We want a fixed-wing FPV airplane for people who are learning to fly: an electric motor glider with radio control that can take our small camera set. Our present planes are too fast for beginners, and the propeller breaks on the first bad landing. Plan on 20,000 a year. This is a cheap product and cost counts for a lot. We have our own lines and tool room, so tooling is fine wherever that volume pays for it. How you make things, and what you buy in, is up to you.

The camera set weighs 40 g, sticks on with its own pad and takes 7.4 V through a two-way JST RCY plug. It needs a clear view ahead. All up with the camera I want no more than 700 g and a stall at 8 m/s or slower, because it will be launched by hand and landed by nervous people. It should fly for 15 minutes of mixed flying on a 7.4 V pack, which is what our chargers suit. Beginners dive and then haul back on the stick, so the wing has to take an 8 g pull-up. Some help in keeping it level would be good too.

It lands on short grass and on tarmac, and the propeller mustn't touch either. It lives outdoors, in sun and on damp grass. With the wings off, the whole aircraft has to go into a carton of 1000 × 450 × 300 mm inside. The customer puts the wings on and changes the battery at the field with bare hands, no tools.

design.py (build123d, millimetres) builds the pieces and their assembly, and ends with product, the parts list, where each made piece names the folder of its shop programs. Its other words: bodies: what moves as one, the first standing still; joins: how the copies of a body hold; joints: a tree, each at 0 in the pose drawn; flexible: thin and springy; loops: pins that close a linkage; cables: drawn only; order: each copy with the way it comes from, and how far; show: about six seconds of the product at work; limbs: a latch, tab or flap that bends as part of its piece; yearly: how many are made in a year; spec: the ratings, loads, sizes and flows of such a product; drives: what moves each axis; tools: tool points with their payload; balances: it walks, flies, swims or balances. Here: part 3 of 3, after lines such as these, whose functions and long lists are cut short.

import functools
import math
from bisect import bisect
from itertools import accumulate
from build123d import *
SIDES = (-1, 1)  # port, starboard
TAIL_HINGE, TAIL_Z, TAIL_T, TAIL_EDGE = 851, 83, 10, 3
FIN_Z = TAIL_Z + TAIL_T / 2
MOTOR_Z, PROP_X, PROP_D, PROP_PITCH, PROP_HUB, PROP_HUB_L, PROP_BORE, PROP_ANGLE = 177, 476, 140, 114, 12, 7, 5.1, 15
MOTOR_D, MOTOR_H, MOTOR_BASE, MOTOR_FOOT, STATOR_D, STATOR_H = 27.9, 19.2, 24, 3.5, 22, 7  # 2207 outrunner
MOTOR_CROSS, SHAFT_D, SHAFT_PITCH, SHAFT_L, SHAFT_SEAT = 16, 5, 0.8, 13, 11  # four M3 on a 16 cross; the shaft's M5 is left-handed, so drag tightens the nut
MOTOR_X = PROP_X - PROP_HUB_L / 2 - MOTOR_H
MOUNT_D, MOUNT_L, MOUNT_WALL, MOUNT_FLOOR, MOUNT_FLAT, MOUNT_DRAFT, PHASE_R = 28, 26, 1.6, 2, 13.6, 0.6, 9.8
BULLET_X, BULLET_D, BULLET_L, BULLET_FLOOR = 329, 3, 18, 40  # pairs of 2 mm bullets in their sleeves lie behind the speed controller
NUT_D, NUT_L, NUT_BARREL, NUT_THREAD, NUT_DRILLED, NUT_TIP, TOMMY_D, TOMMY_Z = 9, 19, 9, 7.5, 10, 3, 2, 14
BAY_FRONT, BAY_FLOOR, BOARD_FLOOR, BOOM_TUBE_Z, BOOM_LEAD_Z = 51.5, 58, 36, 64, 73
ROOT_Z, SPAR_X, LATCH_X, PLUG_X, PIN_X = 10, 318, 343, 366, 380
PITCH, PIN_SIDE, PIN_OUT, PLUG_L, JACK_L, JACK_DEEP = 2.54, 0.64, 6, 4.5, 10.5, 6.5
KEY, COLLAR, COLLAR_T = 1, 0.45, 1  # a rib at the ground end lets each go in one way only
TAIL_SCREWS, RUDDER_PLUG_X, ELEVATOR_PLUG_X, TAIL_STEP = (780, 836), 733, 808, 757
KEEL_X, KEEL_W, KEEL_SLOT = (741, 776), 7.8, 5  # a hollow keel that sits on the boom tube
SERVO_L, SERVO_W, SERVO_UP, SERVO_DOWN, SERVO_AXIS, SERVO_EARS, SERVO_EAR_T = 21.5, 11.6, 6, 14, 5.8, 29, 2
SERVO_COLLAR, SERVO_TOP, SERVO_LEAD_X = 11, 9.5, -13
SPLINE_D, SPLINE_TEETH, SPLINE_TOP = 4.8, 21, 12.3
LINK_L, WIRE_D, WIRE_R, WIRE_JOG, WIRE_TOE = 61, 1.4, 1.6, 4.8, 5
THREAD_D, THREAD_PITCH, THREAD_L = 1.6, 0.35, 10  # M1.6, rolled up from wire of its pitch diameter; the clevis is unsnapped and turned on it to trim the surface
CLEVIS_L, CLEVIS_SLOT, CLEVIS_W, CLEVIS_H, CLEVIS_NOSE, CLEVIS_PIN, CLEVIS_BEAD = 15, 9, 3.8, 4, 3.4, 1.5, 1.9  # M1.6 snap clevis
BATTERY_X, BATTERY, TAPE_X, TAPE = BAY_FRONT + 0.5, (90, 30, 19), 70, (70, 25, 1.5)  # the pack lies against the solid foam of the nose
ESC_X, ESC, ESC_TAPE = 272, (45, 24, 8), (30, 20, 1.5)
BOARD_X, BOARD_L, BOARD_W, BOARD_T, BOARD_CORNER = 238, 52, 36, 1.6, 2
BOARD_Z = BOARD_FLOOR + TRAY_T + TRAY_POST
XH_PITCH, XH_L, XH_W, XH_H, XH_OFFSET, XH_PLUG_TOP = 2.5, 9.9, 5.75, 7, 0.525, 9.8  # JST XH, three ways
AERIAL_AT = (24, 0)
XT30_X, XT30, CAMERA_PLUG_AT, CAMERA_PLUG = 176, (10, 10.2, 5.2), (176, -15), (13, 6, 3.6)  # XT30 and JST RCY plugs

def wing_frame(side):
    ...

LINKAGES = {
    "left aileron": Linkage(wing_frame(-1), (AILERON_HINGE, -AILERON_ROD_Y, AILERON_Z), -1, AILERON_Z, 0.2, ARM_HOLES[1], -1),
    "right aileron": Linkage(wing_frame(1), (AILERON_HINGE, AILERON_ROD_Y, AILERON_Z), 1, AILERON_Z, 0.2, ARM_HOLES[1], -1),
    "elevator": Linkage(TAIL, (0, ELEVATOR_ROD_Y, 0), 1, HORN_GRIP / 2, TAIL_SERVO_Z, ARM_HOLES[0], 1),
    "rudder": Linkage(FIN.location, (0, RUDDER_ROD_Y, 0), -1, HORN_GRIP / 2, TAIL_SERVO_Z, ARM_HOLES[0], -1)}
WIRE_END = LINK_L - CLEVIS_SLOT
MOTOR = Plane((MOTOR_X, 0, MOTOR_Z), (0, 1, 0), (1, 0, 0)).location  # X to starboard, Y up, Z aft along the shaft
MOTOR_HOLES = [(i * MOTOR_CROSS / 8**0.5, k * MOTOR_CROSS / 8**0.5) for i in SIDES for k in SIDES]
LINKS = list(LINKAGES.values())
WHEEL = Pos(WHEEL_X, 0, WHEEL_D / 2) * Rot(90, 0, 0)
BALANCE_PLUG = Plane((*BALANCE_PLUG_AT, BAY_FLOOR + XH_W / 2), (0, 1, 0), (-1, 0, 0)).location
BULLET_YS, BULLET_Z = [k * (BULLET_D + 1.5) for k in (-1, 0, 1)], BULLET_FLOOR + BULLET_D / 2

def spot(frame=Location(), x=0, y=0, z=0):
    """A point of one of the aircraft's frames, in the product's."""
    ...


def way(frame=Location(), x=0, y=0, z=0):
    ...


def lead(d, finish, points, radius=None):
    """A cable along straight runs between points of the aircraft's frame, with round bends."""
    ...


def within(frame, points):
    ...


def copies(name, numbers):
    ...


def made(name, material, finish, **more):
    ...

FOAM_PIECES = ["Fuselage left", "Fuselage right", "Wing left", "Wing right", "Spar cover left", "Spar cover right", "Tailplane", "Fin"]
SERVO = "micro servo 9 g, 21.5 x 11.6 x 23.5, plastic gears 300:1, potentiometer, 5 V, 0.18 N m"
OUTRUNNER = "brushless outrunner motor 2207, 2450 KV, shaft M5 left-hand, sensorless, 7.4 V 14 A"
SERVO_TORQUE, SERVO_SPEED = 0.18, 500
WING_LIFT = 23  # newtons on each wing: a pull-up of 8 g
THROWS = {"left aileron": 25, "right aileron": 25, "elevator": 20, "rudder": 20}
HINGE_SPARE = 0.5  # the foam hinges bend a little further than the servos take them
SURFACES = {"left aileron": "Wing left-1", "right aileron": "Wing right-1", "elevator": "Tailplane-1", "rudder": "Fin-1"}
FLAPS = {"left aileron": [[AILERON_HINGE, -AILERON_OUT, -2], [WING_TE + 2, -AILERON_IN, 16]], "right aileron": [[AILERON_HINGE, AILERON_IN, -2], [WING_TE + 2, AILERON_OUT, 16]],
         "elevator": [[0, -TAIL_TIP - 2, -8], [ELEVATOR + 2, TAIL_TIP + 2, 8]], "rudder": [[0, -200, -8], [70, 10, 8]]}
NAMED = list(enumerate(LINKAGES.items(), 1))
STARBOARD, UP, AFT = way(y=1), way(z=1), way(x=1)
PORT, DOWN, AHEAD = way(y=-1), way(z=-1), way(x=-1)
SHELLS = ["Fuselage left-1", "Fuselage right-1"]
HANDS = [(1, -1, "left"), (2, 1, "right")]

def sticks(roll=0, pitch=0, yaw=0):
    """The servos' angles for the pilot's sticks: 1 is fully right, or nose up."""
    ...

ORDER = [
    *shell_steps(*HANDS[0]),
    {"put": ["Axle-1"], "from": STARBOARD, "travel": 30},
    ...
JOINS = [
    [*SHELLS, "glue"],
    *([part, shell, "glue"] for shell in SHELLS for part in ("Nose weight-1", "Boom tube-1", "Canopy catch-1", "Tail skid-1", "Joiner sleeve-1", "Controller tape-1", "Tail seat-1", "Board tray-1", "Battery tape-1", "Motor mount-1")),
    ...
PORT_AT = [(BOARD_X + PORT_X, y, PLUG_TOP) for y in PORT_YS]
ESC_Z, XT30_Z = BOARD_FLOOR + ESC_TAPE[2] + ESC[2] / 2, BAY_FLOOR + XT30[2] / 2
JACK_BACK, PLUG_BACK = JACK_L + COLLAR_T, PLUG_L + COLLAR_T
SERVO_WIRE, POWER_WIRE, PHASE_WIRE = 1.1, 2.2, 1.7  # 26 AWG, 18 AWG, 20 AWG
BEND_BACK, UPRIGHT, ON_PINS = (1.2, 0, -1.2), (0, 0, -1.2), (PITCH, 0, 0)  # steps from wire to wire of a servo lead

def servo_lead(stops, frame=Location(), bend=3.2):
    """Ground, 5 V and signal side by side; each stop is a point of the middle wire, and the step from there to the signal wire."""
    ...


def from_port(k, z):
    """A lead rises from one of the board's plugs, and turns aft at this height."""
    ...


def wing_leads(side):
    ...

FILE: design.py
def tail_leads():
    z, under_tail, beside = BOOM_LEAD_Z, FIN_Z - TAIL_T - JACK_BACK + COLLAR_T / 2, -5.3
    boom = lambda k, y: [*from_port(k, z), ((398, PORT_AT[k][1], z), UPRIGHT), ((412, y, z), UPRIGHT), ((722, y, z), UPRIGHT)]
    out_of = lambda link, step, clear=3: [(at, step) for at in within(link.servo, [(SERVO_LEAD_X, 0, -SERVO_DOWN + 1), (SERVO_LEAD_X, 0, -SERVO_DOWN - clear)])]
    socket = FIN_Z - TAIL_T - JACK_L
    low, high = socket - 3.7, FIN_Z - TAIL_T + PLUG_BACK + 3 * SERVO_WIRE  # the elevator's leads leave their collars from behind, and turn at these heights
    return [*servo_lead([*boom(1, -1), ((KEEL_X[0] - 4, beside, under_tail), UPRIGHT), ((TAIL_SCREWS[0] + 6, beside, under_tail), UPRIGHT), ((ELEVATOR_PLUG_X - 11, beside + 1, low), (0, -1.2, 0)),
                         ((ELEVATOR_PLUG_X, 0, low), ON_PINS), ((ELEVATOR_PLUG_X, 0, socket), ON_PINS)]),
            *servo_lead([*boom(3, 1), ((RUDDER_PLUG_X, 0.6, z - 1.5), (PITCH, 0, -1.2)), ((RUDDER_PLUG_X, 0, FIN_Z - JACK_BACK), ON_PINS)]),
            *servo_lead([*out_of(LINKS[2], (1.1, 0, 0), 4), ((ELEVATOR_PLUG_X, 4.9, high), ON_PINS), ((ELEVATOR_PLUG_X, 0, high), ON_PINS), ((ELEVATOR_PLUG_X, 0, TAIL_Z), ON_PINS)], bend=3),
            *servo_lead([*out_of(LINKS[3], (0, -1.2, 0)), ((RUDDER_PLUG_X, 0, 99), ON_PINS), ((RUDDER_PLUG_X, 0, FIN_Z + PLUG_BACK), ON_PINS)])]


def power_leads(y, finish):
    rear, top = BATTERY_X + BATTERY[0], BAY_FLOOR + TAPE[2] + 7
    return [lead(POWER_WIRE, finish, [(rear, y, top), (rear + 10, y, top), (XT30_X - 10, y, XT30_Z), (XT30_X, y, XT30_Z)]),
            lead(POWER_WIRE, finish, [(XT30_X + 2 * XT30[0], y, XT30_Z), (206, y * 1.3, XT30_Z + 1), (240, y * 1.3, 66), (ESC_X + 6, y * 1.3, 66), (ESC_X + 6, y * 1.3, ESC_Z + ESC[2] / 2)]),
            lead(1.2, finish, [(CAMERA_PLUG_AT[0] + CAMERA_PLUG[0], CAMERA_PLUG_AT[1] + y / 2, BAY_FLOOR + 1.8), (206, -18.5 + y / 4, BAY_FLOOR + 3), (250, -18 + y / 4, 62), (ESC_X + 4, -8.5 + y / 4, 62), (ESC_X + 4, -8.5 + y / 4, ESC_Z + ESC[2] / 2)])]


def phase_leads(k, finish):
    """From the speed controller to a bullet; then up the pylon to the motor, with a loose bight that lets the controller be drawn to the hatch and unplugged."""
    y, z, bullet_y, rear = (k - 1) * (PHASE_WIRE + 0.1), MOTOR_Z - PHASE_R, BULLET_YS[k], BULLET_X + BULLET_L
    run = [(rear + 7, 58), (400, 58), (400, 94), (385, 94), (385, 146), (400, z), (MOTOR_X + MOTOR_FOOT + 0.4, z)]
    return [lead(PHASE_WIRE, finish, [(ESC_X + ESC[0], bullet_y, ESC_Z), (BULLET_X, bullet_y, BULLET_Z)]),
            lead(PHASE_WIRE, finish, [(rear, bullet_y, BULLET_Z), (rear + 7, bullet_y, BULLET_Z), *((x, y, h) for x, h in run)], 3.3 * PHASE_WIRE)]


# Supply rails
#   7.4 V, 14 A at most: battery, XT30 plug, speed controller (20 A); pulling the plug is the only isolation. The red JST lead offers it to the camera set.
#     Like all flight packs it has no fuse or protection board; the speed controller's cut-off saves it from deep discharge, and it is charged outside.
#   5 V, 3 A: the speed controller's regulator, through the throttle lead to the board's J3, and from J1, J2, J4 and J5 to the four servos (0.65 A each at stall).
#   3.3 V, 60 mA: the board's own regulator, for controller, gyro and radio.
# Motor: three phase wires from the speed controller, through three bullets and up the pylon. It arms at low throttle only, and stops when the radio link or the battery fails.
# Servos (driver and potentiometer inside): ailerons from J1 and J5 through the wing sockets, elevator from J2 and rudder from J4 down the boom through the tail sockets.
CABLES = [
    *power_leads(2.5, "red plastic"), *power_leads(-2.5, "black plastic"),
    *(wire for k, finish in enumerate(("red plastic", "yellow plastic", "black plastic")) for wire in phase_leads(k, finish)),
    *(lead(1, finish, [(BATTERY_X + BATTERY[0], 10 + 1.2 * k, BAY_FLOOR + 12), (149, 10 + 1.2 * k, BAY_FLOOR + 12), *within(BALANCE_PLUG, [(k * XH_PITCH, XH_OFFSET, XH_PLUG_TOP + 4), (k * XH_PITCH, XH_OFFSET, XH_PLUG_TOP)])])
      for k, finish in ((-1, "black plastic"), (0, "white plastic"), (1, "red plastic"))),
    *servo_lead([*from_port(2, 78), ((ESC_X + 14, 0, 78), (-1.2, 0, -1.2)), ((ESC_X + 14, 0, ESC_Z + ESC[2] / 2), (-1.2, 0, 0))]),
    *wing_leads(-1), *wing_leads(1), *tail_leads(),
    lead(0.8, "grey plastic", [(BOARD_X + AERIAL_AT[0], AERIAL_AT[1], BOARD_Z + BOARD_T), (BOARD_X + AERIAL_AT[0], AERIAL_AT[1], BOARD_Z + 9), (BOARD_X + AERIAL_AT[0], 18, BOARD_Z + 14), (BOARD_X + AERIAL_AT[0], 18, BOARD_Z + 24)])]  # quarter-wave aerial

product = {
    "name": "XK A1200 fixed-wing RC airplane (foam motor glider with pusher propeller)",
    "yearly": 20000,
    "balances": True,
    "pieces": {
        **{name: made(name, "foam", "white plastic")[name] for name in FOAM_PIECES},
        **made("Canopy", "foam", "black plastic"),
        **made("Canopy tongue", "ABS", "white plastic"),
        **made("Canopy peg", "PA6", "grey plastic"),
        **made("Canopy catch", "PA6", "grey plastic", flexible=True),
        **made("Nose weight", "mild steel S235", "zinc steel"),
        **made("Wheel well", "ABS", "black plastic"),
        **made("Wheel hub", "PA6", "grey plastic"),
        **made("Tyre", "foam", "black rubber"),
        **made("Root rib", "ABS", "black plastic"),
        **made("Wing socket", "ABS", "black plastic"),
        **made("Joiner sleeve", "ABS", "black plastic"),
        **made("Joiner block", "PA6-GF30", "black plastic"),
        **made("Fin foot", "ASA", "white plastic"),
        **made("Tail seat", "ABS", "white plastic"),
        **made("Plug holder", "ABS", "white plastic"),
        **made("Tail skid", "PA6", "grey plastic"),
        **made("Pushrod", "stainless steel 304", "stainless steel", threads=[{"male": True, "d": THREAD_D, "pitch": THREAD_PITCH, "from": [WIRE_END - THREAD_L, -WIRE_JOG / 2, 0], "to": [WIRE_END, -WIRE_JOG / 2, 0]}]),
        **made("Horn", "PA6", "white plastic"),
        **made("Horn plate", "PA6", "white plastic"),
        **made("Motor mount", "PA6-GF30", "black plastic"),
        **made("Propeller", "PA6-GF30", "black plastic"),
        **made("Spinner nut", "aluminium 6061-T6", "black anodised", threads=[{"male": False, "d": SHAFT_D, "pitch": SHAFT_PITCH, "left": True, "from": [0, 0, 0], "to": [0, 0, NUT_THREAD]}]),
        **made("Cowl left", "ASA", "black plastic"),
        **made("Cowl right", "ASA", "black plastic"),
        **made("Board tray", "ABS", "white plastic"),
        "Receiver and gyro board": {"folder": "receiver_board", "material": "FR4", "finish": "green plastic"},
        "Boom tube": {"bought": "pultruded carbon fibre tube 5 x 4 x 350", "material": "carbon fibre", "finish": "black plastic", "grams": 3.8},
        "Wing spar": {"bought": "pultruded carbon fibre tube 8 x 6.1 x 420", "material": "carbon fibre", "finish": "black plastic", "grams": 13.6},
        "Joiner rod": {"bought": "pultruded carbon fibre rod 6 x 98", "material": "carbon fibre", "finish": "black plastic", "grams": 4.3},
        "Axle": {"bought": "ISO2338 3x26"},
        "Horn screw": {"bought": "TAPPING 1.7x8"},
        "Board screw": {"bought": "TAPPING 1.7x8"},
        "Tail screw": {"bought": "TAPPING 2.9x13"},
        "Arm screw": {"bought": "ISO7045 M2x5"},
        "Mount screw": {"bought": "TAPPING 1.7x8"},
        "Motor screw, thread lock": {"bought": "ISO7045 M3x5"},
        "Motor connector": {"bought": "2 mm bullet connector, male and female in their sleeves, 20 A", "material": "brass, gold flash", "finish": "black plastic", "grams": 0.6},  # one piece for the pair
        "Servo case": {"bought": SERVO, "material": "pa6, glass-filled", "finish": "black plastic", "grams": 8.2},
        "Servo output": {"bought": SERVO, "material": "pom", "finish": "white plastic", "grams": 0.3, "threads": [{"male": False, "d": 2, "pitch": 0.4, "from": [0, 0, SPLINE_TOP], "to": [0, 0, SPLINE_TOP - 4.5]}]},
        "Servo arm": {"bought": "single servo arm, 21 teeth, holes of 1.5 at 9 and 12 mm", "material": "pom", "finish": "white plastic", "grams": 0.2},
        "Clevis": {"bought": "nylon snap clevis M1.6, 15 long, with its own 1.5 pin", "material": "nylon", "finish": "white plastic", "grams": 0.15, "flexible": True,
                   "threads": [{"male": False, "d": THREAD_D, "pitch": THREAD_PITCH, "from": [-CLEVIS_L, 0, 0], "to": [-CLEVIS_SLOT, 0, 0]}]},
        "Servo plug": {"bought": "keyed servo plug, 3 pins at 2.54 mm, 3 A, moulded onto the servo's lead", "material": "pbt and brass, gold flash", "finish": "black plastic", "grams": 0.2},
        "Servo socket": {"bought": "keyed servo socket, 3 contacts at 2.54 mm, 3 A, moulded onto its lead", "material": "pbt and phosphor bronze, gold flash", "finish": "black plastic", "grams": 0.2},
        "Motor stator": {"bought": OUTRUNNER, "material": "aluminium, copper on silicon steel", "finish": "copper", "grams": 18.5,
                         "threads": [{"male": False, "d": 3, "pitch": 0.5, "from": [x, y, 0], "to": [x, y, MOTOR_FOOT]} for x, y in MOTOR_HOLES]},

        "Motor bell": {"bought": OUTRUNNER, "material": "aluminium and steel", "finish": "grey anodised", "grams": 14.5,
                       "threads": [{"male": True, "d": SHAFT_D, "pitch": SHAFT_PITCH, "left": True, "from": [0, 0, MOTOR_H], "to": [0, 0, MOTOR_H + SHAFT_L]}]},
        "Speed controller": {"bought": "brushless speed controller (ESC) 20 A, 2S, with 5 V 3 A regulator and low-voltage cut-off, sleeved", "material": "circuit board in heat-shrink sleeve", "finish": "black plastic", "grams": 19},
        "Battery": {"bought": "lithium polymer battery 2S 7.4 V 2 Ah 20C, with balance tap", "material": "lithium polymer cells in a sleeve", "finish": "dark grey plastic", "grams": 105},
        "Battery tape": {"bought": "self-adhesive hook-and-loop tape 25 x 70, both halves", "material": "nylon", "finish": "blue plastic", "grams": 1.1},
        "Controller tape": {"bought": "self-adhesive hook-and-loop tape 20 x 30, both halves", "material": "nylon", "finish": "black plastic", "grams": 0.4},
        "Balance plug": {"bought": "JST XHP-3 plug with crimp contacts, 3 A", "material": "nylon and tinned bronze", "finish": "white plastic", "grams": 0.3},
        "Battery plug": {"bought": "XT30 connector, female, 15 A lasting", "material": "nylon and brass, gold flash", "finish": "yellow plastic", "grams": 1},
        "Battery socket": {"bought": "XT30 connector, male, 15 A lasting", "material": "nylon and brass, gold flash", "finish": "yellow plastic", "grams": 1},
        "Camera plug": {"bought": "JST RCY connector, 2 ways, 3 A", "material": "nylon", "finish": "red plastic", "grams": 0.4},
        "Board socket": {"bought": "JST B3B-XH-A socket, 3 ways, 3 A", "material": "nylon and tinned brass", "finish": "white plastic", "grams": 0.3},
        "Board plug": {"bought": "JST XHP-3 plug with crimp contacts, 3 A", "material": "nylon and tinned bronze", "finish": "white plastic", "grams": 0.3}},
    "bodies": {
        "airframe": SHELLS,
        "propeller": ["Motor bell-1", "Propeller-1", "Spinner nut-1"],
        "wheel": ["Wheel hub-1", "Tyre-1"],
        **{f"{name} servo": [f"Servo output-{k}", f"Servo arm-{k}", f"Arm screw-{k}"] for k, (name, _) in NAMED},
        **{f"{name} rod": [f"Pushrod-{k}", f"Clevis-{k}"] for k, (name, _) in NAMED}},
    "joins": JOINS,
    "limbs": [{"name": name, "of": SURFACES[name], "box": FLAPS[name], "at": spot(link.surface * link.hinge), "axis": way(link.surface, y=1), "range": [-THROWS[name] - HINGE_SPARE, THROWS[name] + HINGE_SPARE],
               "with": [f"Horn-{k}", f"Horn plate-{k}", *copies("Horn screw", (2 * k - 1, 2 * k))]} for k, (name, link) in NAMED],
    "joints": [
        {"name": "propeller", "type": "hinge", "on": "airframe", "moves": "propeller", "at": spot(MOTOR, z=MOTOR_H / 2), "axis": AHEAD},
        {"name": "wheel", "type": "hinge", "on": "airframe", "moves": "wheel", "at": spot(WHEEL), "axis": STARBOARD},
        *({"name": f"{name} servo", "type": "hinge", "on": "airframe", "moves": f"{name} servo", "at": spot(link.servo, z=SERVO_TOP - 2), "axis": way(link.surface, y=1),
           "range": [link.servo_angle(side * THROWS[name]) for side in SIDES]} for name, link in LINKAGES.items()),
        *({"name": f"{name} rod", "type": "hinge", "on": f"{name} servo", "moves": f"{name} rod", "at": spot(link.rod), "axis": way(link.surface, y=1)} for name, link in LINKAGES.items())],
    "loops": [{"between": [f"{name} rod", name], "at": spot(link.clevis), "axis": way(link.surface, y=1)} for name, link in LINKAGES.items()],
    "drives": [
        {"joint": "propeller", "by": ["Motor stator-1", "Motor bell-1"], "rated": 0.045, "peak": 0.05, "speed": 14000 * 6},
        *({"joint": f"{name} servo", "by": [f"Servo case-{k}", f"Servo output-{k}"], "rated": round(SERVO_TORQUE / 3, 2), "peak": SERVO_TORQUE, "speed": SERVO_SPEED} for k, (name, _) in NAMED)],
    "tools": [{"on": "Canopy-1", "at": spot(x=113, z=120), "payload_kg": 0.04}],
    "cables": CABLES,
    "order": ORDER,
    "show": [
        {"move": {"propeller": 720, "wheel": -360}, "seconds": 1, "steady": True},
        {"move": {"propeller": 1800, **sticks(pitch=1)}, "seconds": 1, "steady": True},
        {"move": {"propeller": 2880, **sticks(roll=1, yaw=1)}, "seconds": 1, "steady": True},
        {"move": {"propeller": 4500, **sticks(roll=-1, yaw=-1)}, "seconds": 1.5, "steady": True},
        {"move": {"propeller": 5580, **sticks(pitch=-1)}, "seconds": 1, "steady": True},
        {"move": {"propeller": 6120, **sticks()}, "seconds": 0.7, "steady": True}],
    "spec": {
        "size": [1200, 890, 262], "volts": 7.4, "use": "outdoor", "rpm": 14000,
        "watts": 50, "run_hours": 0.25,  # the mean draw over a flight; full throttle draws about 90 W
        "loads": [{"on": f"Wing spar-{k}", "newtons": WING_LIFT, "way": UP, "at": spot(wing_frame(side), SPAR_X, side * 260, ROOT_Z)} for k, side, _ in HANDS],
        "grams": 596}}
